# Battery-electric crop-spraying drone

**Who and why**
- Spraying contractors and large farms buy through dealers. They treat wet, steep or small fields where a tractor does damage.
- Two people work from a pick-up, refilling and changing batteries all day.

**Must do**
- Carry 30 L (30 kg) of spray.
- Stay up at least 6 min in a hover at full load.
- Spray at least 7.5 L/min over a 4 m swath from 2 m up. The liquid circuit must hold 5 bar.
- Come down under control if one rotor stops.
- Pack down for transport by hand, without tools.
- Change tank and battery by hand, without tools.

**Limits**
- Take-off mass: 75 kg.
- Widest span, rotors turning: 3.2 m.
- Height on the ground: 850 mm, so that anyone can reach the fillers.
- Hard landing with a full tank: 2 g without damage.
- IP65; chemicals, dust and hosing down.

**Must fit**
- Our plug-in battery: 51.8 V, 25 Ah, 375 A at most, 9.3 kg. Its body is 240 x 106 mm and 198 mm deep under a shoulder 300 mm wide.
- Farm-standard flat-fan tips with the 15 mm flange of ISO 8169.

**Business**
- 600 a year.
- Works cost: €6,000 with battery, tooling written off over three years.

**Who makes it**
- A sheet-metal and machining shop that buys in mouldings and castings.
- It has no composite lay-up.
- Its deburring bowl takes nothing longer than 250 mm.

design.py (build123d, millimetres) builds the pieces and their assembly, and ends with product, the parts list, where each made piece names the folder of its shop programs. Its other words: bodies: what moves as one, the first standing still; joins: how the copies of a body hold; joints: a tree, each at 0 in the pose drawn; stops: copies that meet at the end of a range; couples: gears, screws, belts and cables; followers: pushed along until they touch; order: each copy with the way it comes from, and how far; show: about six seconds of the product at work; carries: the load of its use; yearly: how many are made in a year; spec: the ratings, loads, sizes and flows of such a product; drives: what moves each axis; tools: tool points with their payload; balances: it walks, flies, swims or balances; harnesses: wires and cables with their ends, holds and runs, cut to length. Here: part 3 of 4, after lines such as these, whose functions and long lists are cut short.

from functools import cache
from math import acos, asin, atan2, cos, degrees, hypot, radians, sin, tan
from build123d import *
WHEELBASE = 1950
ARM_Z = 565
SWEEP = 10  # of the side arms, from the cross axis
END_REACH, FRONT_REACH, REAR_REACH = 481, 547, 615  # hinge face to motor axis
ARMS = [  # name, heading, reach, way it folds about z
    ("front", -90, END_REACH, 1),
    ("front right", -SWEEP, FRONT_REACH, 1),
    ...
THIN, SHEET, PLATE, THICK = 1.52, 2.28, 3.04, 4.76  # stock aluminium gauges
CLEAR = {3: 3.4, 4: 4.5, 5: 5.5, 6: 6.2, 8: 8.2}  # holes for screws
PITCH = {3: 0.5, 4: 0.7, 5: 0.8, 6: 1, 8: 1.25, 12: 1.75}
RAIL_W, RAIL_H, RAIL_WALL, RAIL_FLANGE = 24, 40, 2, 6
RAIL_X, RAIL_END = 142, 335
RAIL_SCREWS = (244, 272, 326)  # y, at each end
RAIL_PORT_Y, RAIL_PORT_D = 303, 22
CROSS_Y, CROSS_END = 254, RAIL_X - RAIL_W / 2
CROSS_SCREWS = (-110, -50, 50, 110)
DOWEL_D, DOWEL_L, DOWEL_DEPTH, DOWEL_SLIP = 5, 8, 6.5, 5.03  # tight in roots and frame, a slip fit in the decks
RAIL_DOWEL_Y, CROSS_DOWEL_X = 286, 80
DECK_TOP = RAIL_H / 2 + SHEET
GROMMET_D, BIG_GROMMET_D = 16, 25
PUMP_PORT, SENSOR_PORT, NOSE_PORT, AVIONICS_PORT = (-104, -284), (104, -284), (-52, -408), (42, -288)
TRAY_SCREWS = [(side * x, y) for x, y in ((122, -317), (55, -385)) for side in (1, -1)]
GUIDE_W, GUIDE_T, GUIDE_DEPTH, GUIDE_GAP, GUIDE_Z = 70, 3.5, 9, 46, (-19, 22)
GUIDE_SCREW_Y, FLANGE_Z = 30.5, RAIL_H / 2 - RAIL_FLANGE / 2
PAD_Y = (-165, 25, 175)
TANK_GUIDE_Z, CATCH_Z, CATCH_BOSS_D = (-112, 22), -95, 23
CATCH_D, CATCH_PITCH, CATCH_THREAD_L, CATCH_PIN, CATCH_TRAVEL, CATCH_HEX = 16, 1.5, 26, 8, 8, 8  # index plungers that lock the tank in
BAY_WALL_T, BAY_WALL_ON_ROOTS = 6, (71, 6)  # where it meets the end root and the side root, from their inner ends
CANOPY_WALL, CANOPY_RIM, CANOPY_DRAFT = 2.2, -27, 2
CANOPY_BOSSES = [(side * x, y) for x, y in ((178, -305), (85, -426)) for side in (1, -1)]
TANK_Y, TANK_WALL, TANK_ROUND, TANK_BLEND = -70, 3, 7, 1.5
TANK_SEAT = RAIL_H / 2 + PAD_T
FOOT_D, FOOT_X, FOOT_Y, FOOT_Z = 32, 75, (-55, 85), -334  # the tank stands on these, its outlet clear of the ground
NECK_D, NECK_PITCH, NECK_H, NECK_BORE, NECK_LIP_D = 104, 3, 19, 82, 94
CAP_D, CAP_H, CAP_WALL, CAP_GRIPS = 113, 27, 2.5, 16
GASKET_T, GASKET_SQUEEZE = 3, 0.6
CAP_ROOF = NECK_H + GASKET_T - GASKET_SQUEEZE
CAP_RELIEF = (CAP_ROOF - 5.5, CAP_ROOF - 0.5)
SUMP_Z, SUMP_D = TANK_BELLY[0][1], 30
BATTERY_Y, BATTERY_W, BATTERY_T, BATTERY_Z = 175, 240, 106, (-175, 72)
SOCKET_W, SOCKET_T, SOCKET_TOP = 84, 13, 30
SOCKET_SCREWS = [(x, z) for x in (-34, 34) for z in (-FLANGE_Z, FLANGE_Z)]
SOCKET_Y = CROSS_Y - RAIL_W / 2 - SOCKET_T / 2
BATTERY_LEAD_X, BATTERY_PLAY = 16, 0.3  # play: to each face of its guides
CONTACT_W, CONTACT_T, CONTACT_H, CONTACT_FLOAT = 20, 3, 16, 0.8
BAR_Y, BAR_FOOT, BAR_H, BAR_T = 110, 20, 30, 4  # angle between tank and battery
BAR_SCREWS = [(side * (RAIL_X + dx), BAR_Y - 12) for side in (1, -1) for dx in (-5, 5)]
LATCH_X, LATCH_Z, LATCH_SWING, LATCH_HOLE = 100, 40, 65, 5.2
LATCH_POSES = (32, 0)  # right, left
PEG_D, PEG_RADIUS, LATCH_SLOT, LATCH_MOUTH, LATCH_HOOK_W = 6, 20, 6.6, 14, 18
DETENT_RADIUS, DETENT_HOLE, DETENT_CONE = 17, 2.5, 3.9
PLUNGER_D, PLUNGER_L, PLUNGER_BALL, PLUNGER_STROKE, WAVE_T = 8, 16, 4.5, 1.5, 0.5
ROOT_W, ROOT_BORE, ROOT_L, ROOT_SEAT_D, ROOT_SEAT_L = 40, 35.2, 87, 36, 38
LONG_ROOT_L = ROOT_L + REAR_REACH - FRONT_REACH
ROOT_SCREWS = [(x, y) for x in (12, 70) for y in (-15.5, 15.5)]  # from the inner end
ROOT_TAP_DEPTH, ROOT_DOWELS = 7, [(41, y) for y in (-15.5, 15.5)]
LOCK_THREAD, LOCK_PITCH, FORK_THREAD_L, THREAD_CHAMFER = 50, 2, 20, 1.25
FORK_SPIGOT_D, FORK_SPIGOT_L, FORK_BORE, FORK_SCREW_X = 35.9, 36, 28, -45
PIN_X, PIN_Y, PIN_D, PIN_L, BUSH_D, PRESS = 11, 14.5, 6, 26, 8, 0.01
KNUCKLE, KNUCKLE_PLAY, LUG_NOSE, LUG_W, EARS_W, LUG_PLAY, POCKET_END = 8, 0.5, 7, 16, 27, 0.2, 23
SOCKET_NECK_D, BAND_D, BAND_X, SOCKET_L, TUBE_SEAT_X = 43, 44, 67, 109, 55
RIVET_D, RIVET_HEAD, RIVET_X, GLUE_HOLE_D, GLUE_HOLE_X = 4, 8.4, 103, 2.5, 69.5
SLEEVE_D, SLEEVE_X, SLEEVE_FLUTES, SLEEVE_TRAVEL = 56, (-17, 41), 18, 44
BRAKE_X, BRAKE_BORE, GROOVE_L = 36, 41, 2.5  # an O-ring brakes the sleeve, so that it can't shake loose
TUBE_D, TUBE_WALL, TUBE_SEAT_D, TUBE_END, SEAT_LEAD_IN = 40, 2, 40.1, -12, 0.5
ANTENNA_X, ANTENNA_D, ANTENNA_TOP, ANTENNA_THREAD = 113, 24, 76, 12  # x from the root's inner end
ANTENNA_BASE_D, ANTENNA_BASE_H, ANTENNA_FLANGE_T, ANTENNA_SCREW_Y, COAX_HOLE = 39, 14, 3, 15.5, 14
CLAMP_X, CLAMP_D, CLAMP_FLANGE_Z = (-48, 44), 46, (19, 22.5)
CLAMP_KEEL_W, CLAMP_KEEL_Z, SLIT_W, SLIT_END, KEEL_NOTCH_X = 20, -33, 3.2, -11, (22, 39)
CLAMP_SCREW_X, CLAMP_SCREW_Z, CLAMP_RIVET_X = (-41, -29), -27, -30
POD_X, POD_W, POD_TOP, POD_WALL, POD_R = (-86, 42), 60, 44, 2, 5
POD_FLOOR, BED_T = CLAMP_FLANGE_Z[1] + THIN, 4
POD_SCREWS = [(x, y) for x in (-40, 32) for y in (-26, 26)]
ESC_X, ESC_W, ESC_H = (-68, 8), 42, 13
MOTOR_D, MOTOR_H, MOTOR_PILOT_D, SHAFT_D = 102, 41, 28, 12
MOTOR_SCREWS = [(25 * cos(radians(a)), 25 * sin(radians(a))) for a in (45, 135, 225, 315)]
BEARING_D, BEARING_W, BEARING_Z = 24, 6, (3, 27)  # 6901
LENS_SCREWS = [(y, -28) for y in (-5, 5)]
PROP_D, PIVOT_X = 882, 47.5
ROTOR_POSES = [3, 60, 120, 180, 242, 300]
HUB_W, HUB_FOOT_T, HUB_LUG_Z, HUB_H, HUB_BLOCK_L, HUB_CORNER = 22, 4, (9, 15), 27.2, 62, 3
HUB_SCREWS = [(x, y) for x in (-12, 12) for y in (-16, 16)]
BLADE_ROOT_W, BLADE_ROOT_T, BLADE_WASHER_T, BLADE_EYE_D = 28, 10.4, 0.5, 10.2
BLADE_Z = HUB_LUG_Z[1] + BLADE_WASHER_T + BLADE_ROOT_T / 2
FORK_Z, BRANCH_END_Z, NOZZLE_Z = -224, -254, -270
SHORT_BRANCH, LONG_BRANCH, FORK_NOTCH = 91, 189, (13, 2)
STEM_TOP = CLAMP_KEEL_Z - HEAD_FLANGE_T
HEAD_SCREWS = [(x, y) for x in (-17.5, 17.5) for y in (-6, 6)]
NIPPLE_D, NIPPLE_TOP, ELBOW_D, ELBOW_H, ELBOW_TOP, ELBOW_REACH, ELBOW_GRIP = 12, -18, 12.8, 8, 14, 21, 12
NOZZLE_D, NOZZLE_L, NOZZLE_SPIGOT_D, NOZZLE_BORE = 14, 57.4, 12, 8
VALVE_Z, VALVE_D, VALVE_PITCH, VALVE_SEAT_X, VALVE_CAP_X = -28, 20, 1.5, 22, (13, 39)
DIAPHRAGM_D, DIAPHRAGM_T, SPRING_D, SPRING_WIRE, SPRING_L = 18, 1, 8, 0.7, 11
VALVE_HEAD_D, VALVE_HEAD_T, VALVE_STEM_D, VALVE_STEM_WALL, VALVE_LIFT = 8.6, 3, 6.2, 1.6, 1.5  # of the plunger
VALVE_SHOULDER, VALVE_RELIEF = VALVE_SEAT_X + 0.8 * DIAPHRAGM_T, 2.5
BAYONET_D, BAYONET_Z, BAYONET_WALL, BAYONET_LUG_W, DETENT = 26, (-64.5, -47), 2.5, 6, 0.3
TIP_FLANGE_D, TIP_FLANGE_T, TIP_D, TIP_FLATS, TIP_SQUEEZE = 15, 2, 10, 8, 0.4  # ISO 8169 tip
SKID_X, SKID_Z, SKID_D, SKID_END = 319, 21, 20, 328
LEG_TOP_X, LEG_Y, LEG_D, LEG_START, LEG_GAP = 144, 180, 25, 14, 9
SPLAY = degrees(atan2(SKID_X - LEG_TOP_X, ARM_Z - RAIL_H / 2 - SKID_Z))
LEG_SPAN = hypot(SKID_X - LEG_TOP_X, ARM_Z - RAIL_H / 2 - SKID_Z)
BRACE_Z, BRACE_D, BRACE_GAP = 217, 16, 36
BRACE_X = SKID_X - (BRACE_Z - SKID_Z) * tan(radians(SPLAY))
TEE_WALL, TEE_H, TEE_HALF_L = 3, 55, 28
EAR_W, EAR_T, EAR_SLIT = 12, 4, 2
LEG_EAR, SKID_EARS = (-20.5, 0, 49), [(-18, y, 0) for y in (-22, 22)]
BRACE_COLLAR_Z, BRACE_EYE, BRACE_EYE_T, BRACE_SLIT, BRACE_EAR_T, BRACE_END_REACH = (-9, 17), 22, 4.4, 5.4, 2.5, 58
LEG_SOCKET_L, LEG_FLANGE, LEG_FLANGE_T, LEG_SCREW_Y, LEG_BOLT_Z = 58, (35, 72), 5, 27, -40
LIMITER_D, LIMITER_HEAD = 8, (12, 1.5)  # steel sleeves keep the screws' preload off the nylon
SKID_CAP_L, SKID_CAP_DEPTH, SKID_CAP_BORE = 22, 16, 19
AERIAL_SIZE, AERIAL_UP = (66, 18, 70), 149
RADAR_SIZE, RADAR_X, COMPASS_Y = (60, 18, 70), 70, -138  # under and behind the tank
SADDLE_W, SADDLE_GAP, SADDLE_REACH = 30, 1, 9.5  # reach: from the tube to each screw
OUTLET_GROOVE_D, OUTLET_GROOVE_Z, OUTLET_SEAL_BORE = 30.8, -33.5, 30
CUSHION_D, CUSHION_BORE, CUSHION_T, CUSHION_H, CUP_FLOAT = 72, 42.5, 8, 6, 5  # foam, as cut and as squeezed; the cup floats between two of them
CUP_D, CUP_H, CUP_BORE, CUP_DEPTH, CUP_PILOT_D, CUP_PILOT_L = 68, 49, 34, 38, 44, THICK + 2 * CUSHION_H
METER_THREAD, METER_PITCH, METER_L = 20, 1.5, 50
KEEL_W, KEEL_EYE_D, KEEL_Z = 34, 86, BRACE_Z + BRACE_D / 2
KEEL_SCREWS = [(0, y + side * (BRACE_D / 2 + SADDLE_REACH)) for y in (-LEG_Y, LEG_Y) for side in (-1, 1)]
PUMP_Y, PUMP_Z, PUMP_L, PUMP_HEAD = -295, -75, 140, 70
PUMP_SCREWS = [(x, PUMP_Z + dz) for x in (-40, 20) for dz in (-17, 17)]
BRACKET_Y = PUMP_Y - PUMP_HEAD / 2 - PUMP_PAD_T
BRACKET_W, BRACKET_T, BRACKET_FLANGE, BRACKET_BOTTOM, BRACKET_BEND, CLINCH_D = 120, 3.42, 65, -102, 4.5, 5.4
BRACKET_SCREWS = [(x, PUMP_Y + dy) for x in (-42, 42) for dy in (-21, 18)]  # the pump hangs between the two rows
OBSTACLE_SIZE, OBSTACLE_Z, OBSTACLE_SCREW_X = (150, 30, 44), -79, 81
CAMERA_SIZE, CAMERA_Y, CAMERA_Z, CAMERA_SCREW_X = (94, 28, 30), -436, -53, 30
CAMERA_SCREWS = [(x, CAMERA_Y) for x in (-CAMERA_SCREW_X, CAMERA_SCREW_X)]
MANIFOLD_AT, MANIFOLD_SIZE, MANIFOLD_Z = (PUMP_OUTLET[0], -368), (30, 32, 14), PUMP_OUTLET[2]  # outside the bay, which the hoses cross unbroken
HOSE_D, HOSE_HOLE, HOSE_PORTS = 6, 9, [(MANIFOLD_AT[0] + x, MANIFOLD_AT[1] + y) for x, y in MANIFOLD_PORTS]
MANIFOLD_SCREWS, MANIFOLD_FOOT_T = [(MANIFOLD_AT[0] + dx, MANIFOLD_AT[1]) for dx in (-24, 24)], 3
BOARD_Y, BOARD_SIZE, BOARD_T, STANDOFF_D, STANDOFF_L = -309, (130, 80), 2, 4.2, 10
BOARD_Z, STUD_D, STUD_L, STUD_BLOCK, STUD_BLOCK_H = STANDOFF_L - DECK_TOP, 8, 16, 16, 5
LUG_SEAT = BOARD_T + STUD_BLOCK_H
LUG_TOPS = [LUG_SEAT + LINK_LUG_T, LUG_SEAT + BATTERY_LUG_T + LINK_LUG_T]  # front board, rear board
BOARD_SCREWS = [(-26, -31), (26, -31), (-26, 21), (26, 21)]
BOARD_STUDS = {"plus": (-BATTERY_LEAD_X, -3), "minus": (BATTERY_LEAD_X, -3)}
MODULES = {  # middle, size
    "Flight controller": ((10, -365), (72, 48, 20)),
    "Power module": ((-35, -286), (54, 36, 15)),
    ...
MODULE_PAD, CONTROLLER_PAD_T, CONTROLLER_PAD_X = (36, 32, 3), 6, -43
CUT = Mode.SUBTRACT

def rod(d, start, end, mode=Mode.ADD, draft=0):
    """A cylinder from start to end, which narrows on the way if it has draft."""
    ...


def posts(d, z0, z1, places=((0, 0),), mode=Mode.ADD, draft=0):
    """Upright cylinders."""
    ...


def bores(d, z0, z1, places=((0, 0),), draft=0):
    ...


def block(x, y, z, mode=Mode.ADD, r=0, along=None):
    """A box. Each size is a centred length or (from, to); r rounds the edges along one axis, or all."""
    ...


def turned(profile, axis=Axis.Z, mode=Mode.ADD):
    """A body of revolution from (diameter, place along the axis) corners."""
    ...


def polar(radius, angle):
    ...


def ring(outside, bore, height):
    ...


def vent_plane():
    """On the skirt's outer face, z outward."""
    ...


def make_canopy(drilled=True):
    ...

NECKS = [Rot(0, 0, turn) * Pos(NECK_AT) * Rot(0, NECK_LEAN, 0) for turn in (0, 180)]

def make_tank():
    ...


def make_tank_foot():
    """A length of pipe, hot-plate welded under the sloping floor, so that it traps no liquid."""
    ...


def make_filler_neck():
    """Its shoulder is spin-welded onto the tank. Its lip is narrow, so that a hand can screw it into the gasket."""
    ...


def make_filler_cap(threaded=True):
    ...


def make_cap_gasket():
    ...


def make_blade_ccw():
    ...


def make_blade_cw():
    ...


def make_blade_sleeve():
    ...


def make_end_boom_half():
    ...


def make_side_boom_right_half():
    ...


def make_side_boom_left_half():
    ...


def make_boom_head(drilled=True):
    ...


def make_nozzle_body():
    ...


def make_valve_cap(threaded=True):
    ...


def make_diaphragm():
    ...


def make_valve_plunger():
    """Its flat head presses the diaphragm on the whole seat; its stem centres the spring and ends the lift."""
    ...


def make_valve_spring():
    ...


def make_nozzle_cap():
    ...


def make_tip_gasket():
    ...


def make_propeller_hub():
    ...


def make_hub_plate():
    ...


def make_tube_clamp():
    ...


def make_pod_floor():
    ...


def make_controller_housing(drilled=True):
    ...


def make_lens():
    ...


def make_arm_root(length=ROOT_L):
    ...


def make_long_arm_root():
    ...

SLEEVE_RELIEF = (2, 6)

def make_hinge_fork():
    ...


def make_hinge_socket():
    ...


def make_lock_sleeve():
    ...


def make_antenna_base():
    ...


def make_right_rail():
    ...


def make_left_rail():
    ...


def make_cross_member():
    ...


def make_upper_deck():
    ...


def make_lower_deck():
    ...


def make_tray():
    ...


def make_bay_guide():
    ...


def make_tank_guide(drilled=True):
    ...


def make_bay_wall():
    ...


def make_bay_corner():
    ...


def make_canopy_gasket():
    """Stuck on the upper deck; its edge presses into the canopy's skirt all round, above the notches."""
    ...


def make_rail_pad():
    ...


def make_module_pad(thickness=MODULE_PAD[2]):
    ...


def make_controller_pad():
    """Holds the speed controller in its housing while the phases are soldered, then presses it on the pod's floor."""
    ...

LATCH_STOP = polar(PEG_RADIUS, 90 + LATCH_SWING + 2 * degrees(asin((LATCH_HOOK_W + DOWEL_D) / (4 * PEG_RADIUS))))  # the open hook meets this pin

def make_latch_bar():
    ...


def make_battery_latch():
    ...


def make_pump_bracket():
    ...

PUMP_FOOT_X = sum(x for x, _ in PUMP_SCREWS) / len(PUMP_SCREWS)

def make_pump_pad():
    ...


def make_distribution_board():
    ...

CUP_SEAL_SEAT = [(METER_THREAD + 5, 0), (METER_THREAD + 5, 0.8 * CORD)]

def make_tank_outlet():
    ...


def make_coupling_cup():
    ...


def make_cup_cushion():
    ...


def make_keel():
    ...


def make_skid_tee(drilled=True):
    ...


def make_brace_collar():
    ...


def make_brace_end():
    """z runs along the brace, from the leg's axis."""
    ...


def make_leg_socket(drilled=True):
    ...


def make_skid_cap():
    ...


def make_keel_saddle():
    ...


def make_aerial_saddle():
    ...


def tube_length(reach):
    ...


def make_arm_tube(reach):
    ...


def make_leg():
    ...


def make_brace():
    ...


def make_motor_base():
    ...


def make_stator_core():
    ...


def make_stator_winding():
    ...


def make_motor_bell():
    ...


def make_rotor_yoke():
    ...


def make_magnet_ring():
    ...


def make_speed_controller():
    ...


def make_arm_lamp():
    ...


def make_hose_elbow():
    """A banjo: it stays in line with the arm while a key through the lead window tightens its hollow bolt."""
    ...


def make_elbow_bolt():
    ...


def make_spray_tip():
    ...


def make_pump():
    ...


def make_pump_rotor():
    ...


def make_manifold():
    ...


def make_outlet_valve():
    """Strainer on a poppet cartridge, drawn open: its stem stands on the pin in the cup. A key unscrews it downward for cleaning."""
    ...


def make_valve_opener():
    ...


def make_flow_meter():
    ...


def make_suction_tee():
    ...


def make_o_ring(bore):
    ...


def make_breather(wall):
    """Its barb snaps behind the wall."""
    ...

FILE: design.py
# ---- Bought: battery, avionics and sensors
def make_battery():
    (bottom, top), back = BATTERY_Z, BATTERY_T / 2
    with BuildPart() as battery:
        block(BATTERY_W, BATTERY_T, (bottom, TANK_SEAT), r=8, along=Axis.Z)
        for z, taper in ((bottom + 10, 4), (bottom + 30, 0), (TANK_SEAT, 0)):  # beads that run in the guides
            with BuildSketch(Plane.XY.offset(z)):
                Rectangle(2 * (CROSS_END - GUIDE_T - BATTERY_PLAY - taper), GUIDE_GAP - 2 * (BATTERY_PLAY + taper))
        loft(ruled=True)
        block(2 * RAIL_X + 16, BATTERY_T, (TANK_SEAT, top), r=8, along=Axis.Z)
        chamfer(battery.faces().sort_by(Axis.Z)[-1].edges(), 4)
        with Locations((0, -back, bottom / 2), (0, back, bottom / 2)):  # cooling grooves
            with GridLocations(20, 0, 10, 1):
                Box(8, 3, -bottom - 24, mode=CUT)
        block(140, 22, (top - 10, top + 30), r=9, along=Axis.Y)  # handle
        block(116, 22, (top, top + 21), CUT)
        block(SOCKET_W, (back - 5, back + SOCKET_T), (SOCKET_TOP + 1, top - 5))
        for side in (1, -1):
            x, y = side * BATTERY_LEAD_X, SOCKET_Y - BATTERY_Y
            for z, room in ((1, CONTACT_FLOAT + 2), (4, CONTACT_FLOAT), (CONTACT_H + 2, CONTACT_FLOAT)):  # the sprung jaws inside are left out
                with BuildSketch(Plane((x, y, SOCKET_TOP + z))):
                    Rectangle(CONTACT_W + 2 * room, CONTACT_T + 2 * room)
            loft(ruled=True, mode=CUT)
            rod(PEG_D, (side * LATCH_X, -back, LATCH_Z + PEG_RADIUS), (side * LATCH_X, BAR_Y + 0.5 - BATTERY_Y, LATCH_Z + PEG_RADIUS))
        posts(14, top, top + 1, [(100, 0)])  # power button
    return battery.part


def make_battery_socket():
    with BuildPart() as socket:
        block(SOCKET_W, SOCKET_T, (-DECK_TOP, SOCKET_TOP), r=3, along=Axis.Y)
        for side in (1, -1):
            for z, taper in ((0, 0), (CONTACT_H - 3, 0), (CONTACT_H, 2)):
                with BuildSketch(Plane((side * BATTERY_LEAD_X, 0, SOCKET_TOP + z))):
                    Rectangle(CONTACT_W - taper, CONTACT_T - taper)
            loft(ruled=True)
        for x, z in SOCKET_SCREWS:
            rod(CLEAR[3], (x, -SOCKET_T, z), (x, SOCKET_T, z), CUT)
            rod(6.5, (x, -SOCKET_T, z), (x, 0, z), CUT)
    return socket.part


def make_module(name):
    length, width, height = MODULES[name][1]
    with BuildPart() as module:
        block(length, width, (0, height), r=4, along=Axis.Z)
        chamfer(module.faces().sort_by(Axis.Z)[-1].edges(), 1.2)
        block(length - 14, width - 14, (height - 0.5, height), CUT, r=2, along=Axis.Z)
    return module.part


def make_antenna():
    height = ANTENNA_TOP - ROOT_W / 2 - ANTENNA_BASE_H
    with BuildPart() as antenna:
        turned([(0, -10), (ANTENNA_THREAD, -10), (ANTENNA_THREAD, 0), (ANTENNA_D + 4, 0), (ANTENNA_D + 4, 3), (ANTENNA_D, 5), (ANTENNA_D, height), (0, height)])
        fillet(antenna.faces().sort_by(Axis.Z)[-1].edges(), 2)
        with Locations((0, 0, height - 6)):  # seam of the cap
            add(ring(ANTENNA_D + 1, ANTENNA_D - 0.8, 0.6), mode=CUT)
    return antenna.part


def saddled_case(size, tube):
    """A flat case that faces -y, with two threads in its back for a saddle."""
    width, depth, height = size
    with BuildPart() as case:
        block(width, (-depth, 0), height, r=8, along=Axis.Y)
        fillet(case.faces().sort_by(Axis.Y)[0].edges(), 2)
        for x in (-tube / 2 - SADDLE_REACH, tube / 2 + SADDLE_REACH):
            rod(4, (x, 0, 0), (x, -8, 0), CUT)
    return case.part


def make_terrain_radar():
    return saddled_case(RADAR_SIZE, BRACE_D)


def make_link_aerial():
    return saddled_case(AERIAL_SIZE, LEG_D)


def make_compass():
    with BuildPart() as compass:
        block(*MODULE_PAD[:2], (0, 10), r=4, along=Axis.Z)
        chamfer(compass.faces().sort_by(Axis.Z)[-1].edges(), 1.2)
    return compass.part


def make_obstacle_radar():
    width, depth, height = OBSTACLE_SIZE
    with BuildPart() as radar:
        block(width, (-depth, 0), height)
        fillet(radar.edges().filter_by(Axis.Z).group_by(Axis.Y)[0], 22)
        block(2 * OBSTACLE_SCREW_X + 12, (-4, 0), 14, r=5, along=Axis.Y)
        block(100, (-3, 0), height, CUT)
        for side in (1, -1):
            rod(CLEAR[4], (side * OBSTACLE_SCREW_X, 0, 0), (side * OBSTACLE_SCREW_X, -4, 0), CUT)
    return radar.part

def make_camera():
    (width, depth, height), top = CAMERA_SIZE, -DECK_TOP - CAMERA_Z
    with BuildPart() as camera:
        block(width, depth, height, r=11, along=Axis.Y)
        for side in (1, -1):
            posts(12, 0, top, [(side * CAMERA_SCREW_X, 0)])
            bores(4, top - 8, top, [(side * CAMERA_SCREW_X, 0)])
            rod(18, (side * 33, -depth / 2, 0), (side * 33, 4 - depth / 2, 0), CUT, draft=50)  # lamp reflectors
        rod(18, (0, 0, 0), (0, -depth / 2 - 4, 0))
    return camera.part


# ---- Bought: standard parts
def make_screw(size, length, button=False):
    """ISO 4762, or ISO 7380 with a button head."""
    head, height, key = (1.9 * size, 0.55 * size, {3: 2, 4: 2.5, 5: 3}[size]) if button else ({3: 5.5, 4: 7, 5: 8.5, 6: 10}[size], size, {3: 2.5, 4: 3, 5: 4, 6: 5}[size])
    crown = [(head, 0.15 * height), (0.88 * head, 0.45 * height), (0.7 * head, 0.75 * height), (0.48 * head, height)] if button else [(head, 0.9 * height), (0.9 * head, height)]
    with BuildPart() as screw:
        turned([(0, -length), (0.76 * size, -length), (size, 0.12 * size - length), (size, 0), (head, 0), *crown, (0, height)])
        with BuildSketch(Plane.XY.offset(height)):
            RegularPolygon(key / 2, 6, major_radius=False)
        extrude(amount=-0.55 * height, mode=CUT)
    return screw.part


def make_canopy_screw():
    with BuildPart() as screw:
        turned([(0, -13), (0.8, -13), (4.2, -9.6), (4.2, 0), (8, 0), (8, 2), (5.4, 3.4), (0, 3.4)])
        block(4, 0.9, (1.5, 3.4), CUT)
        block(0.9, 4, (1.5, 3.4), CUT)
    return screw.part


def make_locknut(size):
    flats, hexagon, height = {4: (7, 3.2, 5), 5: (8, 4.7, 6.2), 6: (10, 5.2, 7)}[size]
    with BuildPart() as nut:
        with BuildSketch():
            RegularPolygon(flats / 2, 6, major_radius=False)
        extrude(amount=hexagon)
        posts(0.94 * flats, hexagon, height, draft=16)
        bores(size, 0, height)
    return nut.part


def make_limiter():
    head_d, head_t = LIMITER_HEAD
    with BuildPart() as limiter:
        turned([(CLEAR[5], -LEG_FLANGE_T), (LIMITER_D + 0.04, -LEG_FLANGE_T), (LIMITER_D + 0.04, 0), (head_d, 0), (head_d, head_t), (CLEAR[5], head_t)])
    return limiter.part


def make_clinch_nut():
    with BuildPart() as nut:
        turned([(4, -0.9), (CLINCH_D, -0.9), (CLINCH_D, 0), (7.9, 0), (7.9, 2), (4, 2)])
    return nut.part


def make_terminal_stud():
    top = LUG_SEAT + STUD_L
    with BuildPart() as stud:
        turned([(0, -1), (STUD_D, -1), (STUD_D, top - 0.8), (STUD_D - 1.6, top), (0, top)])
        block(STUD_BLOCK, STUD_BLOCK, (BOARD_T, LUG_SEAT))  # a spanner holds it while the nut is tightened
    return stud.part


def make_terminal_nut():
    with BuildPart() as nut:
        with BuildSketch():
            RegularPolygon(6.5, 6, major_radius=False)
        extrude(amount=6.8)
        turned([(STUD_D, 0), (13, 0), (15.2, 0.8), (15.2, 6), (13, 6.8), (STUD_D, 6.8)], mode=Mode.INTERSECT)
    return nut.part


def make_terminal_boot():
    with BuildPart() as boot:
        posts(17.5, 0, 15)
        fillet(boot.faces().sort_by(Axis.Z)[-1].edges(), 2)
        bores(14.6, 0, 13.5)
    return boot.part


def make_catch_body():
    with BuildPart() as body:
        posts(CATCH_D, -CATCH_THREAD_L, 0)
        chamfer(body.edges().group_by(Axis.Z)[0], 0.6 * CATCH_PITCH)
        with BuildSketch():
            RegularPolygon(9.5, 6, major_radius=False)
        extrude(amount=CATCH_HEX)
        bores(CATCH_PIN + 0.06, -CATCH_THREAD_L, CATCH_HEX)
    return body.part


def make_catch_plunger():
    low = CATCH_HEX + 0.3
    with BuildPart() as plunger:
        posts(CATCH_PIN, -CATCH_THREAD_L - CATCH_TRAVEL, low)
        chamfer(plunger.edges().group_by(Axis.Z)[0], 0.6)
        turned([(0, low), (19, low), (20, low + 9), (31, low + 17), (31, low + 22), (16, low + 29), (0, low + 29)])
    return plunger.part


def make_detent_body():
    with BuildPart() as body:
        posts(PLUNGER_D, -PLUNGER_L, 0)
        chamfer(body.edges().filter_by(GeomType.CIRCLE), 0.6)
        bores(PLUNGER_BALL + 0.1, -0.6 * PLUNGER_L, 0)
        block(PLUNGER_D + 1, 1.2, (-PLUNGER_L, 1.5 - PLUNGER_L), CUT)
    return body.part


def make_detent_ball():
    with BuildPart() as ball:
        Sphere(PLUNGER_BALL / 2)
    return ball.part


def make_blind_rivet(grip):
    """As set."""
    with BuildPart() as rivet:
        turned([(0, -grip - 4), (4.3, -grip - 4), (5.8, -grip - 1.6), (5.2, -grip - 0.25), (RIVET_D, -grip - 0.12), (RIVET_D, 0),
                (RIVET_HEAD, 0), (RIVET_HEAD, 0.6), (5.4, 1.4), (2.5, 1.7), (2.5, 0.5), (0, 0.5)])
    return rivet.part


def make_pin(d, length):
    with BuildPart() as pin:
        posts(d, 0, length)
        chamfer(pin.edges().filter_by(GeomType.CIRCLE), d / 10)
    return pin.part


def make_grommet(hole, bore, flange, panel, lip=2):
    with BuildPart() as grommet:
        for z in (-lip, panel):
            posts(flange, z, z + lip)
        fillet(grommet.edges(), 0.4 * lip)
        posts(hole, 0, panel)
        if bore:
            bores(bore, -lip, panel + lip)
            fillet(grommet.edges(Select.LAST).filter_by(GeomType.CIRCLE), 0.2 * lip)
    return grommet.part


# ---- Places
FLIP = Rot(180, 0, 0)
MID = Pos(0, 0, ARM_Z)
ENDS = [MID, MID * Rot(0, 0, 180)]  # nose and tail are built alike
PODS = [MID * Pos(*polar(WHEELBASE / 2, 60 * k - 90)) * Rot(0, 0, heading) for k, (_, heading, _, _) in enumerate(ARMS)]
HINGES = [pod * Pos(-reach, 0, 0) * Rot(0 if way > 0 else 180, 0, 0) for pod, (_, _, reach, way) in zip(PODS, ARMS)]
END_ARMS, FRONT_ARMS, REAR_ARMS, SIDE_ARMS, SHORT_ROOTS = (0, 3), (1, 5), (2, 4), (1, 2, 4, 5), (0, 2, 3, 4)
ROOTS = [pod * Pos(-ARMS[k][2] - FORK_THREAD_L - (ROOT_L if k in SHORT_ROOTS else LONG_ROOT_L), 0, 0) for k, pod in enumerate(PODS)]
DECK_ROOTS = [MID.inverse() * ROOTS[k] for k in (5, 0, 1)]
TANK = MID * Pos(0, TANK_Y, 0)
DECK_SCREWS = [
    *[tuple((root * Pos(x, y)).position)[:2] for root in DECK_ROOTS for x, y in ROOT_SCREWS],
    *[(side * RAIL_X, -y) for side in (1, -1) for y in RAIL_SCREWS],
    *[(x, -CROSS_Y) for x in CROSS_SCREWS],
]
ROOT_PAIRS = [[tuple((root * Pos(x, y)).position)[:2] for x, y in ROOT_DOWELS] for root in DECK_ROOTS]
RAIL_PAIR, CROSS_PAIR = ([(x, -y), (-x, -y)] for x, y in ((RAIL_X, RAIL_DOWEL_Y), (CROSS_DOWEL_X, CROSS_Y)))
DECK_DOWELS = [dowel for pair in (*ROOT_PAIRS, RAIL_PAIR, CROSS_PAIR) for dowel in pair]
DECK_DOWEL_HOLES = [first for first, _ in (*ROOT_PAIRS, CROSS_PAIR)] + RAIL_PAIR
DECK_SLOTS = [Plane(second, x_dir=Vector(first) - Vector(second), z_dir=(0, 0, 1)).location for first, second in (*ROOT_PAIRS, CROSS_PAIR)]
BAY_WALL_START = (DECK_ROOTS[1] * Pos(BAY_WALL_ON_ROOTS[0], ROOT_W / 2)).position
BAY_WALL_RUN = (DECK_ROOTS[2] * Pos(BAY_WALL_ON_ROOTS[1], -ROOT_W / 2)).position - BAY_WALL_START
BAY_WALL_HEADING = degrees(atan2(BAY_WALL_RUN.Y, BAY_WALL_RUN.X))
BAY_WALL_MITRES, BAY_CORNER_MITRES = (BAY_WALL_HEADING, BAY_WALL_HEADING + SWEEP - 90), (0, SWEEP)
BAY_CORNER = Pos(RAIL_X + (RAIL_W - BAY_WALL_T) / 2, -RAIL_END) * Rot(0, 0, -90)  # from the rail's end to the side root
BAY_CORNER_L = ((DECK_ROOTS[2].inverse() * BAY_CORNER).position.Y - ROOT_W / 2) / cos(radians(SWEEP))
BAY_SIDES = [end * Rot(0, turn, 0) for end in ENDS for turn in (0, 180)]
TO_X, FROM_X, TO_Y, FROM_Y = Rot(0, 90, 0), Rot(0, -90, 0), Rot(-90, 0, 0), Rot(90, 0, 0)  # turn z to +x, -x, +y, -y
HALF_TURNS = [Rot(0, 0, 0), Rot(0, 0, 180)]
MOTORS = [pod * Pos(0, 0, POD_TOP) for pod in PODS]
BELLS = [Pos(motor.position) * Rot(0, 0, pose) for motor, pose in zip(MOTORS, ROTOR_POSES)]
HUBS = [bell * Pos(0, 0, MOTOR_H) for bell in BELLS]
PIVOTS = [hub * turn * Pos(PIVOT_X, 0, 0) for hub in HUBS for turn in HALF_TURNS]
BOOMS = [pod * Rot(0, 0, 90 if k in END_ARMS else 0) for k, pod in enumerate(PODS)]
NOZZLES = [boom * turn * Pos(reach, 0, NOZZLE_Z) for k, boom in enumerate(BOOMS)
           for turn, reach in zip(HALF_TURNS, (SHORT_BRANCH, SHORT_BRANCH if k in END_ARMS else LONG_BRANCH))]
LENSES = [pod * Pos(CLAMP_X[1], 0, 0) for pod in PODS]
ANTENNAS = [ROOTS[k] * Pos(ANTENNA_X, 0, ROOT_W / 2) for k in FRONT_ARMS]
SKIDS = [turn * Pos(SKID_X, 0, SKID_Z) for turn in HALF_TURNS]
LEGS = [skid * Pos(0, y, 0) * Rot(0, -SPLAY, 0) for skid in SKIDS for y in (-LEG_Y, LEG_Y)]  # front right, rear right, rear left, front left
LEG_TOPS = [leg * Pos(0, 0, LEG_SPAN) for leg in LEGS]
RAIL_FACE = Plane(Rot(0, SPLAY, 0))  # as a leg socket sees it
BRACE_WAY = -RAIL_FACE.x_dir
BRACE_COLLARS = [leg * Pos(0, 0, (BRACE_Z - SKID_Z) / cos(radians(SPLAY))) for leg in LEGS]
BRACE_BOLT = Pos(BRACE_WAY * BRACE_EYE) * TO_Y
TEE_SCREWS = [Pos(LEG_EAR) * TO_Y, *[Pos(ear) for ear in SKID_EARS]]
AERIAL = LEGS[3] * Pos(0, 0, AERIAL_UP) * Rot(0, 0, 180)
RADAR = HALF_TURNS[1] * Pos(RADAR_X, -LEG_Y, BRACE_Z) * FROM_Y * TO_X  # under the rear brace, facing the ground
COMPASS = Pos(0, COMPASS_Y, KEEL_Z + THICK + MODULE_PAD[2]) * Rot(0, 0, 90)  # on the keel, far from the power leads
TANK_GUIDES, GUIDES = ([MID * Pos(0, y, 0) * turn * Pos(CROSS_END, 0, 0) for turn in HALF_TURNS] for y in (TANK_Y, BATTERY_Y))
CATCHES = [guide * Pos(CATCH_THREAD_L - GUIDE_T, 0, CATCH_Z) * TO_X for guide in TANK_GUIDES]
LATCH_PIVOTS = [MID * Pos(side * LATCH_X, BAR_Y, LATCH_Z) for side in (1, -1)]
DETENTS = [pivot * Pos(side * DETENT_RADIUS, 0, 0) * TO_Y for pivot, side in zip(LATCH_PIVOTS, (1, -1))]
BALLS_OUT = [WAVE_T if pose else PLUNGER_STROKE for pose in LATCH_POSES]
PUMPS = [end * Pos(0, PUMP_Y, PUMP_Z) for end in ENDS]
BOARDS = [end * Pos(0, BOARD_Y, BOARD_Z) for end in ENDS]
SUMP = TANK * Pos(0, 0, SUMP_Z)
METER = Pos(0, TANK_Y, KEEL_Z - CUSHION_H)
CUP_FLOOR = METER * Pos(0, 0, CUP_H - CUP_DEPTH)
MANIFOLDS = [end * Pos(*MANIFOLD_AT, MANIFOLD_Z) for end in ENDS]
TERMINALS = [board * Pos(x, y, top) for board, top in zip(BOARDS, LUG_TOPS) for x, y in BOARD_STUDS.values()]
MODULE_PLACES = {name: MID * Pos(x, y, DECK_TOP + SHEET + MODULE_PAD[2]) for name, ((x, y), _) in MODULES.items()}

if __name__ == "__main__":

    def at(piece, frames, *places):
        """A copy at each place in each frame."""
        return [frame * place * piece for frame in frames for place in places or [Pos()]]

    def level(points, z, turn=Rot()):
        return [Pos(x, y, z) * turn for x, y in points]

    def of(frames, numbers):
        return [frames[k] for k in numbers]

    m3x8, m4x8, m4x10 = make_screw(3, 8, button=True), make_screw(4, 8, button=True), make_screw(4, 10, button=True)
    m3x12, m4x16, m4_nut, lens, clinch_nut = make_screw(3, 12), make_screw(4, 16), make_locknut(4), make_lens(), make_clinch_nut()
    ear_face, socket_face = EAR_T + EAR_SLIT / 2, LEG_D / 2 + TEE_WALL + 0.2
    dowel = make_pin(DOWEL_D, DOWEL_L)
    leg_screws = [RAIL_FACE.location * Pos(0, y, -LEG_FLANGE_T) * FLIP for y in (-LEG_SCREW_Y, LEG_SCREW_Y)]

    assembly = Compound(children=[
        MID * Pos(RAIL_X, 0, 0) * make_right_rail(),  # Right rail-1
        MID * Pos(-RAIL_X, 0, 0) * make_left_rail(),  # Left rail-1
        *at(make_cross_member(), ENDS, Pos(0, -CROSS_Y, 0)),  # Cross member
        *at(make_lower_deck(), ENDS, Pos(0, 0, -DECK_TOP)),  # Lower deck
        *at(make_upper_deck(), ENDS, Pos(0, 0, RAIL_H / 2)),  # Upper deck
        *at(m4x8, ENDS, *level(DECK_SCREWS, -DECK_TOP, FLIP)),  # Lower deck screw
        *at(m4x8, ENDS, *level(DECK_SCREWS, DECK_TOP)),  # Upper deck screw
        *at(dowel, ENDS, *level(DECK_DOWELS, -DECK_TOP), *level(DECK_DOWELS, DECK_TOP, FLIP)),  # Deck dowel
        *at(make_bay_wall(), BAY_SIDES, Pos(BAY_WALL_START) * Rot(0, 0, BAY_WALL_HEADING)),  # Bay wall
        *at(make_bay_corner(), BAY_SIDES, BAY_CORNER),  # Bay corner
        *at(make_canopy_gasket(), ENDS, Pos(0, 0, DECK_TOP)),  # Canopy gasket
        *at(make_grommet(HOSE_HOLE, HOSE_D + 0.4, 13, SHEET, lip=1.5), ENDS, *level(HOSE_PORTS, -DECK_TOP)),  # Hose grommet
        *at(make_grommet(GROMMET_D, 12, 21, SHEET), ENDS, *level([PUMP_PORT, SENSOR_PORT, NOSE_PORT], -DECK_TOP), Pos(*NOSE_PORT, RAIL_H / 2)),  # Deck grommet
        *at(make_tray(), ENDS, Pos(0, 0, DECK_TOP)),  # Tray
        *at(clinch_nut, ENDS, *level(TRAY_SCREWS, RAIL_H / 2, FLIP)),  # Tray nut
        *at(m4x8, ENDS, *level(TRAY_SCREWS, DECK_TOP + SHEET)),  # Tray screw
        *at(make_grommet(BIG_GROMMET_D, 19, 31, SHEET), ENDS, Pos(*AVIONICS_PORT, DECK_TOP)),  # Tray grommet
        *at(make_grommet(GROMMET_D, 12, 21, RAIL_WALL), [MID], *[Pos(x, CROSS_Y + RAIL_W / 2, 0) * FROM_Y for x in (-BATTERY_LEAD_X, BATTERY_LEAD_X)]),  # Lead grommet
        *at(make_grommet(GROMMET_D, 0, 21, RAIL_WALL), [MID], *[Pos(x, -CROSS_Y - RAIL_W / 2, 0) * TO_Y for x in (-BATTERY_LEAD_X, BATTERY_LEAD_X)]),  # Blind grommet
        *at(make_grommet(RAIL_PORT_D, 18, 25, RAIL_WALL, lip=1.5), ENDS, *[Pos(CROSS_END, y, 0) * TO_X for y in (-RAIL_PORT_Y, RAIL_PORT_Y)]),  # Rail grommet
        *at(make_canopy(), ENDS),  # Canopy
        *at(make_canopy_screw(), ENDS, *level(CANOPY_BOSSES, RAIL_H / 2, FLIP)),  # Canopy screw
        *at(make_breather(CANOPY_WALL + 0.2), ENDS, vent_plane().location),  # Canopy breather
        *at(make_bay_guide(), GUIDES),  # Bay guide
        *at(m3x8, GUIDES, *[Pos(-GUIDE_T, y, FLANGE_Z) * FROM_X for y in (-GUIDE_SCREW_Y, GUIDE_SCREW_Y)]),  # Guide screw
        *at(make_tank_guide(), TANK_GUIDES),  # Tank guide
        *at(m3x8, TANK_GUIDES, *[Pos(-GUIDE_T, y, z) * FROM_X for y in (-GUIDE_SCREW_Y, GUIDE_SCREW_Y) for z in (FLANGE_Z, -FLANGE_Z)]),  # Tank guide screw
        *at(make_catch_body(), CATCHES),  # Catch body
        *at(make_catch_plunger(), CATCHES),  # Catch plunger
        *at(make_rail_pad(), [MID], *[Pos(x, y, RAIL_H / 2) for x in (RAIL_X, -RAIL_X) for y in PAD_Y]),  # Rail pad

        *at(make_leg(), LEGS),  # Leg
        *at(make_leg_socket(), LEG_TOPS),  # Leg socket
        *at(make_limiter(), LEG_TOPS, *leg_screws),  # Leg socket sleeve
        *at(make_screw(5, 12, button=True), LEG_TOPS, *[place * Pos(0, 0, LIMITER_HEAD[1]) for place in leg_screws]),  # Leg socket screw
        *at(make_screw(4, 40), LEG_TOPS, Pos(socket_face, 0, LEG_BOLT_Z) * TO_X),  # Leg bolt
        *at(m4_nut, LEG_TOPS, Pos(-socket_face, 0, LEG_BOLT_Z) * FROM_X),  # Leg nut
        *at(make_skid_tee(), LEGS),  # Skid tee
        *at(m4x16, LEGS, *[ear * Pos(0, 0, ear_face) for ear in TEE_SCREWS]),  # Tee screw
        *at(m4_nut, LEGS, *[ear * FLIP * Pos(0, 0, ear_face) * Rot(0, 0, 30) for ear in TEE_SCREWS]),  # Tee nut
        *at(ring(SKID_D, SKID_D - 4, 2 * SKID_END), SKIDS, Pos(0, -SKID_END, 0) * TO_Y),  # Skid
        *at(make_skid_cap(), SKIDS, *[turn * Pos(0, SKID_CAP_DEPTH - SKID_CAP_L - SKID_END, 0) * TO_Y for turn in HALF_TURNS]),  # Skid cap
        *at(make_brace_collar(), BRACE_COLLARS),  # Brace collar
        *at(make_brace_end(), BRACE_COLLARS, RAIL_FACE.location * FROM_X),  # Brace end
        *at(m4x16, BRACE_COLLARS, BRACE_BOLT * Pos(0, 0, BRACE_SLIT / 2 + BRACE_EAR_T)),  # Brace bolt
        *at(m4_nut, BRACE_COLLARS, BRACE_BOLT * FLIP * Pos(0, 0, BRACE_SLIT / 2 + BRACE_EAR_T)),  # Brace nut
        *at(make_brace(), HALF_TURNS, Pos(0, -LEG_Y, BRACE_Z)),  # Brace
        Pos(0, 0, KEEL_Z) * make_keel(),  # Keel-1
        *at(make_keel_saddle(), HALF_TURNS, Pos(0, -LEG_Y, BRACE_Z) * TO_Y * TO_X),  # Keel saddle
        *at(m4x8, level(KEEL_SCREWS, KEEL_Z - SADDLE_GAP - TEE_WALL, FLIP)),  # Keel screw

        *at(make_arm_root(), of(ROOTS, SHORT_ROOTS)),  # Arm root
        *at(make_long_arm_root(), of(ROOTS, FRONT_ARMS)),  # Long arm root
        *at(make_hinge_fork(), HINGES),  # Hinge fork
        *at(make_screw(4, 6, button=True), HINGES, *[Pos(FORK_SCREW_X, 0, 0) * side * Pos(0, 0, ROOT_W / 2) for side in (TO_Y, FROM_Y)]),  # Fork screw
        *at(make_pin(PIN_D, PIN_L), HINGES, Pos(PIN_X, PIN_Y, -PIN_L / 2)),  # Hinge pin
        *at(ring(BUSH_D + 2 * PRESS, PIN_D + 0.06, LUG_W / 2), HINGES, Pos(PIN_X, PIN_Y, -LUG_W / 2), Pos(PIN_X, PIN_Y, 0)),  # Hinge bush
        *at(make_hinge_socket(), HINGES),  # Hinge socket
        *at(make_o_ring(BRAKE_BORE), HINGES, Pos(BRAKE_X, 0, 0) * TO_X),  # Sleeve brake
        *at(make_lock_sleeve(), HINGES),  # Lock sleeve
        *at(make_blind_rivet((BAND_D - TUBE_D) / 2 + TUBE_WALL), HINGES, *[Pos(RIVET_X, 0, 0) * side * Pos(0, 0, BAND_D / 2) for side in (TO_Y, FROM_Y)]),  # Socket rivet
        *at(make_arm_tube(END_REACH), of(PODS, END_ARMS)),  # End arm tube
        *at(make_arm_tube(FRONT_REACH), of(PODS, FRONT_ARMS)),  # Front arm tube
        *at(make_arm_tube(REAR_REACH), of(PODS, REAR_ARMS)),  # Rear arm tube

        *at(make_tube_clamp(), PODS),  # Tube clamp
        *at(make_screw(4, 20), PODS, *[Pos(x, CLAMP_KEEL_W / 2, CLAMP_SCREW_Z) * TO_Y for x in CLAMP_SCREW_X]),  # Clamp screw
        *at(make_blind_rivet((CLAMP_D - TUBE_D) / 2 + TUBE_WALL), PODS, Pos(CLAMP_RIVET_X, CLAMP_D / 2, 0) * TO_Y),  # Clamp rivet
        *at(make_pod_floor(), PODS, Pos(0, 0, CLAMP_FLANGE_Z[1])),  # Pod floor
        *at(make_speed_controller(), PODS, Pos(0, 0, POD_FLOOR)),  # Speed controller
        *at(make_controller_pad(), PODS, Pos(CONTROLLER_PAD_X, 0, POD_FLOOR + ESC_H)),  # Controller pad
        *at(make_controller_housing(), PODS),  # Controller housing
        *at(m3x12, PODS, *level(POD_SCREWS, CLAMP_FLANGE_Z[0], FLIP)),  # Housing screw
        *at(lens, of(LENSES, (0, 1, 5))),  # Green lens
        *at(lens, of(LENSES, (2, 3, 4))),  # Red lens
        *at(make_arm_lamp(), LENSES),  # Arm lamp
        *at(m3x8, LENSES, *[Pos(3, y, z) * TO_X for y, z in LENS_SCREWS]),  # Lens screw
        *at(make_motor_base(), MOTORS),  # Motor base
        *at(make_stator_core(), MOTORS),  # Stator core
        *at(make_stator_winding(), MOTORS),  # Stator winding
        *at(ring(BEARING_D, SHAFT_D, BEARING_W), MOTORS, *[Pos(0, 0, z) for z in BEARING_Z]),  # Motor bearing
        *at(make_motor_bell(), BELLS),  # Motor bell
        *at(make_rotor_yoke(), BELLS),  # Rotor yoke
        *at(make_magnet_ring(), BELLS),  # Magnet ring
        *at(m4x10, MOTORS, *level(MOTOR_SCREWS, -BED_T, FLIP)),  # Motor screw

        *at(make_propeller_hub(), HUBS),  # Propeller hub
        *at(make_screw(4, 10), HUBS, *level(HUB_SCREWS, HUB_FOOT_T)),  # Hub screw
        *at(make_hub_plate(), HUBS, Pos(0, 0, HUB_H)),  # Hub plate
        *at(make_blade_ccw(), HUBS[0::2], *[turn * Pos(PIVOT_X, 0, BLADE_Z) for turn in HALF_TURNS]),  # Blade CCW
        *at(make_blade_cw(), HUBS[1::2], *[turn * Pos(PIVOT_X, 0, BLADE_Z) for turn in HALF_TURNS]),  # Blade CW
        *at(make_blade_sleeve(), PIVOTS, Pos(0, 0, HUB_LUG_Z[1])),  # Blade sleeve
        *at(ring(HUB_W + 2, BLADE_EYE_D, BLADE_WASHER_T), PIVOTS, Pos(0, 0, HUB_LUG_Z[1]), Pos(0, 0, BLADE_Z + BLADE_ROOT_T / 2)),  # Blade washer
        *at(ring(20, 10.5, WAVE_T), PIVOTS, Pos(0, 0, BLADE_Z + BLADE_ROOT_T / 2 + BLADE_WASHER_T)),  # Blade spring washer
        *at(make_screw(6, 30), PIVOTS, Pos(0, 0, HUB_H + PLATE)),  # Blade bolt
        *at(make_locknut(6), PIVOTS, Pos(0, 0, HUB_LUG_Z[0]) * FLIP),  # Blade nut

        *at(make_boom_head(), PODS),  # Boom head
        *at(m3x12, PODS, *level(HEAD_SCREWS, STEM_TOP, FLIP)),  # Boom screw
        *at(make_hose_elbow(), PODS, Pos(0, 0, NIPPLE_TOP)),  # Hose elbow
        *at(make_elbow_bolt(), PODS, Pos(0, 0, NIPPLE_TOP)),  # Elbow bolt
        *at(make_end_boom_half(), of(BOOMS, END_ARMS), *HALF_TURNS),  # End boom half
        *at(make_side_boom_right_half(), of(BOOMS, SIDE_ARMS)),  # Side boom right half
        *at(make_side_boom_left_half(), of(BOOMS, SIDE_ARMS), HALF_TURNS[1]),  # Side boom left half
        *at(make_nozzle_body(), NOZZLES),  # Nozzle body
        *at(make_diaphragm(), NOZZLES, Pos(VALVE_SEAT_X, 0, VALVE_Z) * TO_X),  # Diaphragm
        *at(make_valve_plunger(), NOZZLES, Pos(VALVE_SEAT_X + DIAPHRAGM_T, 0, VALVE_Z) * TO_X),  # Valve plunger
        *at(make_valve_spring(), NOZZLES, Pos(VALVE_SEAT_X + DIAPHRAGM_T + VALVE_HEAD_T, 0, VALVE_Z) * TO_X),  # Valve spring
        *at(make_valve_cap(), NOZZLES, Pos(0, 0, VALVE_Z)),  # Valve cap
        *at(make_tip_gasket(), NOZZLES, Pos(0, 0, TIP_SQUEEZE - GASKET_T - NOZZLE_L)),  # Tip gasket
        *at(make_spray_tip(), NOZZLES, Pos(0, 0, BAYONET_Z[0] + BAYONET_WALL)),  # Spray tip
        *at(make_nozzle_cap(), NOZZLES),  # Nozzle cap

        TANK * make_tank(),  # Tank-1
        *at(make_tank_foot(), [TANK], *[Pos(0, y, FOOT_Z) * turn * Pos(FOOT_X, 0, 0) for y in FOOT_Y for turn in HALF_TURNS]),  # Tank foot
        *at(make_filler_neck(), [TANK], *NECKS),  # Filler neck
        *at(make_filler_cap(), [TANK], *NECKS),  # Filler cap
        *at(make_cap_gasket(), [TANK], *[neck * Pos(0, 0, NECK_H - GASKET_SQUEEZE) for neck in NECKS]),  # Cap gasket
        *at(make_breather(CAP_WALL), [TANK], *[neck * Pos(0, 0, CAP_ROOF + CAP_WALL) for neck in NECKS]),  # Cap breather
        SUMP * make_tank_outlet(),  # Tank outlet-1
        SUMP * make_outlet_valve(),  # Outlet valve-1
        SUMP * Pos(0, 0, OUTLET_GROOVE_Z) * make_o_ring(OUTLET_SEAL_BORE),  # Outlet seal-1
        METER * make_coupling_cup(),  # Coupling cup-1
        CUP_FLOOR * make_valve_opener(),  # Valve opener-1
        *at(make_cup_cushion(), [Pos(0, TANK_Y, z) for z in (KEEL_Z + THICK, KEEL_Z - CUSHION_T)]),  # Cup cushion
        METER * Pos(0, 0, CUP_SEAL_SEAT[1][1] / 2) * make_o_ring(METER_THREAD),  # Meter seal-1
        METER * make_flow_meter(),  # Flow meter-1
        METER * Pos(0, 0, -METER_L) * make_suction_tee(),  # Suction tee-1
        *at(make_pump_bracket(), ENDS),  # Pump bracket
        *at(clinch_nut, ENDS, *level(BRACKET_SCREWS, -DECK_TOP - BRACKET_T, FLIP), *[Pos(x, BRACKET_Y, OBSTACLE_Z) * TO_Y for x in (-OBSTACLE_SCREW_X, OBSTACLE_SCREW_X)]),  # Clinch nut
        *at(m4x8, ENDS, *level(BRACKET_SCREWS, -RAIL_H / 2)),  # Bracket screw
        *at(make_pump_pad(), PUMPS, Pos(PUMP_FOOT_X, -PUMP_HEAD / 2, 0) * FROM_Y),  # Pump pad

        *at(make_pump(), PUMPS),  # Pump
        *at(make_pump_rotor(), PUMPS),  # Pump rotor
        *at(make_screw(4, 12, button=True), ENDS, *[Pos(x, BRACKET_Y - BRACKET_T, z) * FROM_Y for x, z in PUMP_SCREWS]),  # Pump screw
        *at(make_manifold(), MANIFOLDS),  # Manifold
        *at(clinch_nut, ENDS, *level(MANIFOLD_SCREWS, -RAIL_H / 2)),  # Manifold nut
        *at(m4x8, ENDS, *level(MANIFOLD_SCREWS, -DECK_TOP - MANIFOLD_FOOT_T, FLIP)),  # Manifold screw

        MID * Pos(0, BATTERY_Y, 0) * make_battery(),  # Battery-1
        MID * Pos(0, SOCKET_Y, 0) * make_battery_socket(),  # Battery socket-1
        *at(m3x12, [MID], *[Pos(x, SOCKET_Y, z) * FROM_Y for x, z in SOCKET_SCREWS]),  # Socket screw
        MID * make_latch_bar(),  # Latch bar-1
        *at(m4x10, [MID], *level(BAR_SCREWS, RAIL_H / 2 + BAR_T)),  # Bar screw
        *at(make_battery_latch(), [pivot * Pos(0, WAVE_T + THICK / 2, 0) * turn * FROM_Y * Rot(0, 0, pose) for pivot, turn, pose in zip(LATCH_PIVOTS, HALF_TURNS, LATCH_POSES)], Pos(0, 0, -THICK / 2)),  # Battery latch
        *at(ring(10, 5.3, WAVE_T), LATCH_PIVOTS, TO_Y),  # Latch washer
        *at(make_screw(5, 16, button=True), LATCH_PIVOTS, TO_Y * Pos(0, 0, WAVE_T + THICK)),  # Latch screw
        *at(make_locknut(5), LATCH_PIVOTS, FROM_Y * Pos(0, 0, BAR_T)),  # Latch nut
        *at(dowel, [pivot * Pos(side * LATCH_STOP[0], -BAR_T, LATCH_STOP[1]) * TO_Y for pivot, side in zip(LATCH_PIVOTS, (1, -1))]),  # Latch stop
        *at(make_detent_body(), DETENTS),  # Detent body
        *at(make_detent_ball(), [detent * Pos(0, 0, out - PLUNGER_BALL / 2) for detent, out in zip(DETENTS, BALLS_OUT)]),  # Detent ball
        *at(make_distribution_board(), BOARDS),  # Distribution board
        *at(ring(STANDOFF_D, 3, STANDOFF_L), BOARDS, *level(BOARD_SCREWS, -STANDOFF_L)),  # Standoff
        *at(m3x8, BOARDS, *level(BOARD_SCREWS, BOARD_T)),  # Board screw
        *at(make_terminal_stud(), BOARDS, *level(BOARD_STUDS.values(), 0)),  # Terminal stud
        *at(ring(16, 8.4, WAVE_T), TERMINALS),  # Terminal washer
        *at(make_terminal_nut(), TERMINALS, Pos(0, 0, WAVE_T)),  # Terminal nut
        *at(make_terminal_boot(), TERMINALS, Pos(0, 0, WAVE_T)),  # Terminal boot
        *at(make_module_pad(), [*MODULE_PLACES.values(), COMPASS], Pos(0, 0, -MODULE_PAD[2])),  # Module pad
        MODULE_PLACES["Flight controller"] * make_module("Flight controller"),  # Flight controller-1
        MODULE_PLACES["Power module"] * make_module("Power module"),  # Power module-1
        MODULE_PLACES["CAN hub"] * make_module("CAN hub"),  # CAN hub-1
        MODULE_PLACES["RTK unit"] * make_module("RTK unit"),  # RTK unit-1
        MODULE_PLACES["Receiver"] * make_module("Receiver"),  # Receiver-1
        *at(make_antenna_base(), ANTENNAS),  # Antenna base
        *at(make_screw(3, 8), ANTENNAS, *[Pos(0, y, ANTENNA_FLANGE_T) for y in (-ANTENNA_SCREW_Y, ANTENNA_SCREW_Y)]),  # Antenna screw
        *at(make_antenna(), ANTENNAS, Pos(0, 0, ANTENNA_BASE_H)),  # Antenna
        COMPASS * make_compass(),  # Compass-1
        RADAR * Pos(0, -BRACE_D / 2, 0) * make_terrain_radar(),  # Terrain radar-1
        RADAR * make_keel_saddle(),  # Radar saddle-1
        AERIAL * Pos(0, -LEG_D / 2, 0) * make_link_aerial(),  # Link aerial-1
        AERIAL * make_aerial_saddle(),  # Aerial saddle-1
        *at(m4x10, [frame * Pos(side * (tube / 2 + SADDLE_REACH), SADDLE_GAP + TEE_WALL - tube / 2, 0) * TO_Y
                    for frame, tube in ((AERIAL, LEG_D), (RADAR, BRACE_D)) for side in (-1, 1)]),  # Saddle screw
        *at(make_obstacle_radar(), ENDS, Pos(0, BRACKET_Y - BRACKET_T, OBSTACLE_Z)),  # Obstacle radar
        *at(m4x10, ENDS, *[Pos(x, BRACKET_Y - BRACKET_T - 4, OBSTACLE_Z) * FROM_Y for x in (-OBSTACLE_SCREW_X, OBSTACLE_SCREW_X)]),  # Radar screw
        MID * Pos(0, CAMERA_Y, CAMERA_Z) * make_camera(),  # Camera-1
        *at(m4x8, [MID], *level(CAMERA_SCREWS, -RAIL_H / 2)),  # Camera screw
    ])


# ---- The product
def point(frame, *place):
    return [round(c, 3) for c in (frame * Pos(*place)).position]


def way(frame, *direction):
    return [round(c, 5) for c in (frame * Pos(*direction)).position - frame.position]


def one(piece, k=0):
    return f"{piece}-{k + 1}"


def some(piece, count, k=0):
    """The k-th set of count copies."""
    return [one(piece, k * count + i) for i in range(count)]


def thread(male, d, pitch, start, end):
    return {"male": male, "d": d, "pitch": pitch, "from": list(start), "to": list(end)}


def m4_holes(mouths, direction):
    return [thread(False, 4, PITCH[4], mouth, Vector(mouth) + Vector(direction)) for mouth in mouths]


def saddle_threads(tube):
    return m4_holes([(side * (tube / 2 + SADDLE_REACH), 0, 0) for side in (-1, 1)], (0, -8, 0))


def made(material, finish, *names, **words):
    return {name: {"folder": name.lower().replace(" ", "_"), "material": material, "finish": finish, **words} for name in names}


def bought(name, material, finish, grams, **words):
    return {"bought": name, "material": material, "finish": finish, "grams": grams, **words}


def standard(part, *names):
    return {name: {"bought": part, "material": "stainless steel 304", "finish": "blackened steel"} for name in names}


def carbon_tube(d, length):
    return bought(f"3K carbon fibre tube {d} x {d - 4}, {round(length)} long", "carbon fibre", "#1c1c1e plastic", round(0.0098 * (d - 2) * length))


BLACK, ANODISED, RUBBER, WHITE = "#1a1a1b plastic", "#1d1d1f anodised aluminium", "black rubber", "#eeeeee plastic"
MOTOR = "brushless outrunner motor 9224, 100 KV, 14S, 1800 W, two 6901 bearings"
PUMP = "diaphragm pump with brushless motor 44-61 V 60 W, 8 L/min, 5 bar, IP67, with controller and push-in ports"
BANJO = "push-in banjo elbow for liquids, M6 hollow bolt with hexagon socket, 6 mm hose, FKM seals, 10 bar"
CATCH = "stainless index plunger M16x1.5, pin 8, travel 8, with rest position"
PLUNGER = "stainless ball plunger M8 x 16, slot, 15 to 30 N, with locking patch"
# Folded to go into its hole; the leads pierce its membrane, which is left out
GROMMET = bought("rubber membrane grommet for a 16 mm hole, 16 x 12, 2 mm panel, IP67", "rubber", RUBBER, 1.4, flexible=True)

PIECES = {
    **made("aluminium 6061-T6", ANODISED, "Right rail", "Left rail", "Cross member", "Lower deck", "Upper deck", "Tray", "Arm root", "Long arm root", "Latch bar",
           "Tube clamp", "Propeller hub", "Hub plate", "Antenna base", "Aerial saddle", "Brace collar", "Keel", "Keel saddle", "Battery latch"),
    **made("aluminium 6061-T6", ANODISED, "Radar saddle", folder="keel_saddle"),
    **made("aluminium 7075-T6", ANODISED, "Hinge socket"),
    **made("aluminium 7075-T6", ANODISED, "Hinge fork", threads=[thread(True, LOCK_THREAD, LOCK_PITCH, (-FORK_THREAD_L, 0, 0), (0, 0, 0))]),
    **made("aluminium 6061-T6", ANODISED, "Lock sleeve", threads=[thread(False, LOCK_THREAD, LOCK_PITCH, (SLEEVE_X[0], 0, 0), (SLEEVE_RELIEF[0], 0, 0))]),
    **made("aluminium 5052-H32", ANODISED, "Pod floor", "Pump bracket"),
    **made("aluminium A380", "#1d1d1f paint", "Controller housing"),
    **made("ASA", "#1f97ee plastic", "Canopy"),
    **made("HDPE", WHITE, "Tank", "Tank outlet", "Tank foot"),
    **made("HDPE", WHITE, "Filler neck", threads=[thread(True, NECK_D, NECK_PITCH, (0, 0, 0), (0, 0, NECK_H))]),
    **made("PP", BLACK, "Filler cap", threads=[thread(False, NECK_D, NECK_PITCH, (0, 0, 0), (0, 0, CAP_RELIEF[0]))]),
    **made("PA6-GF30", BLACK, "Bay guide", "Tank guide", "Leg socket", "Skid tee", "Brace end"),
    **made("PA6-GF30", "#38383a plastic", "Blade CCW", "Blade CW"),
    **made("PA6-GF30", BLACK, "Boom head", "End boom half", "Side boom right half", "Side boom left half"),
    **made("PA6-GF30", BLACK, "Nozzle body", threads=[thread(True, VALVE_D, VALVE_PITCH, (VALVE_CAP_X[0] - 1, 0, VALVE_Z), (VALVE_SEAT_X, 0, VALVE_Z))]),
    **made("acetal (POM)", BLACK, "Valve cap", threads=[thread(False, VALVE_D, VALVE_PITCH, (VALVE_CAP_X[0], 0, 0), (VALVE_SHOULDER - VALVE_RELIEF, 0, 0))]),
    **made("acetal (POM)", "#f2cf12 plastic", "Nozzle cap"),
    **made("acetal (POM)", BLACK, "Coupling cup", "Valve plunger"),
    **made("PC", "#2f9a22 plastic", "Green lens", folder="lens"),
    **made("PC", "#b5161b plastic", "Red lens", folder="lens"),
    **made("rubber EPDM", RUBBER, "Skid cap", "Rail pad", "Pump pad", "Cap gasket", "Tip gasket"),
    **made("rubber FKM", RUBBER, "Diaphragm"),
    **made("foam", RUBBER, "Module pad", "Controller pad", "Cup cushion", "Canopy gasket", "Bay wall", "Bay corner"),
    **made("stainless steel 304", "stainless steel", "Valve spring", "Blade sleeve"),
    **made("FR4", "green plastic", "Distribution board"),
    "End arm tube": carbon_tube(TUBE_D, tube_length(END_REACH)),
    "Front arm tube": carbon_tube(TUBE_D, tube_length(FRONT_REACH)),
    "Rear arm tube": carbon_tube(TUBE_D, tube_length(REAR_REACH)),
    "Leg": carbon_tube(LEG_D, LEG_SPAN - LEG_GAP - LEG_START),
    "Skid": carbon_tube(SKID_D, 2 * SKID_END),
    "Brace": carbon_tube(BRACE_D, 2 * (BRACE_X - BRACE_GAP)),
    "Motor base": bought(MOTOR, "aluminium", ANODISED, 85, threads=m4_holes([(x, y, 0) for x, y in MOTOR_SCREWS], (0, 0, 8))),
    "Stator core": bought(MOTOR, "electrical steel", "steel", 408),
    "Stator winding": bought(MOTOR, "copper", "copper", 220),
    "Motor bearing": bought(MOTOR, "bearing steel", "steel", 11),
    "Motor bell": bought(MOTOR, "aluminium", ANODISED, 113, threads=m4_holes([(x, y, MOTOR_H) for x, y in HUB_SCREWS], (0, 0, -7))),
    "Rotor yoke": bought(MOTOR, "mild steel", "#1d1d1f paint", 127),
    "Magnet ring": bought(MOTOR, "neodymium", "nickel", 96),
    "Speed controller": bought("potted brushless speed controller 14S 80 A, 120 A peak, PWM input, 12 V lamp output", "aluminium", BLACK, 130),
    "Arm lamp": bought("LED navigation lamp 12 V 1 W, 24 mm", "PC", BLACK, 12),
    "Hose elbow": bought(BANJO, "PBT", BLACK, 4),
    "Elbow bolt": bought(BANJO, "stainless steel 316", "stainless steel", 6, threads=[thread(True, 6, PITCH[6], (0, 0, 0), (0, 0, -ELBOW_GRIP))]),
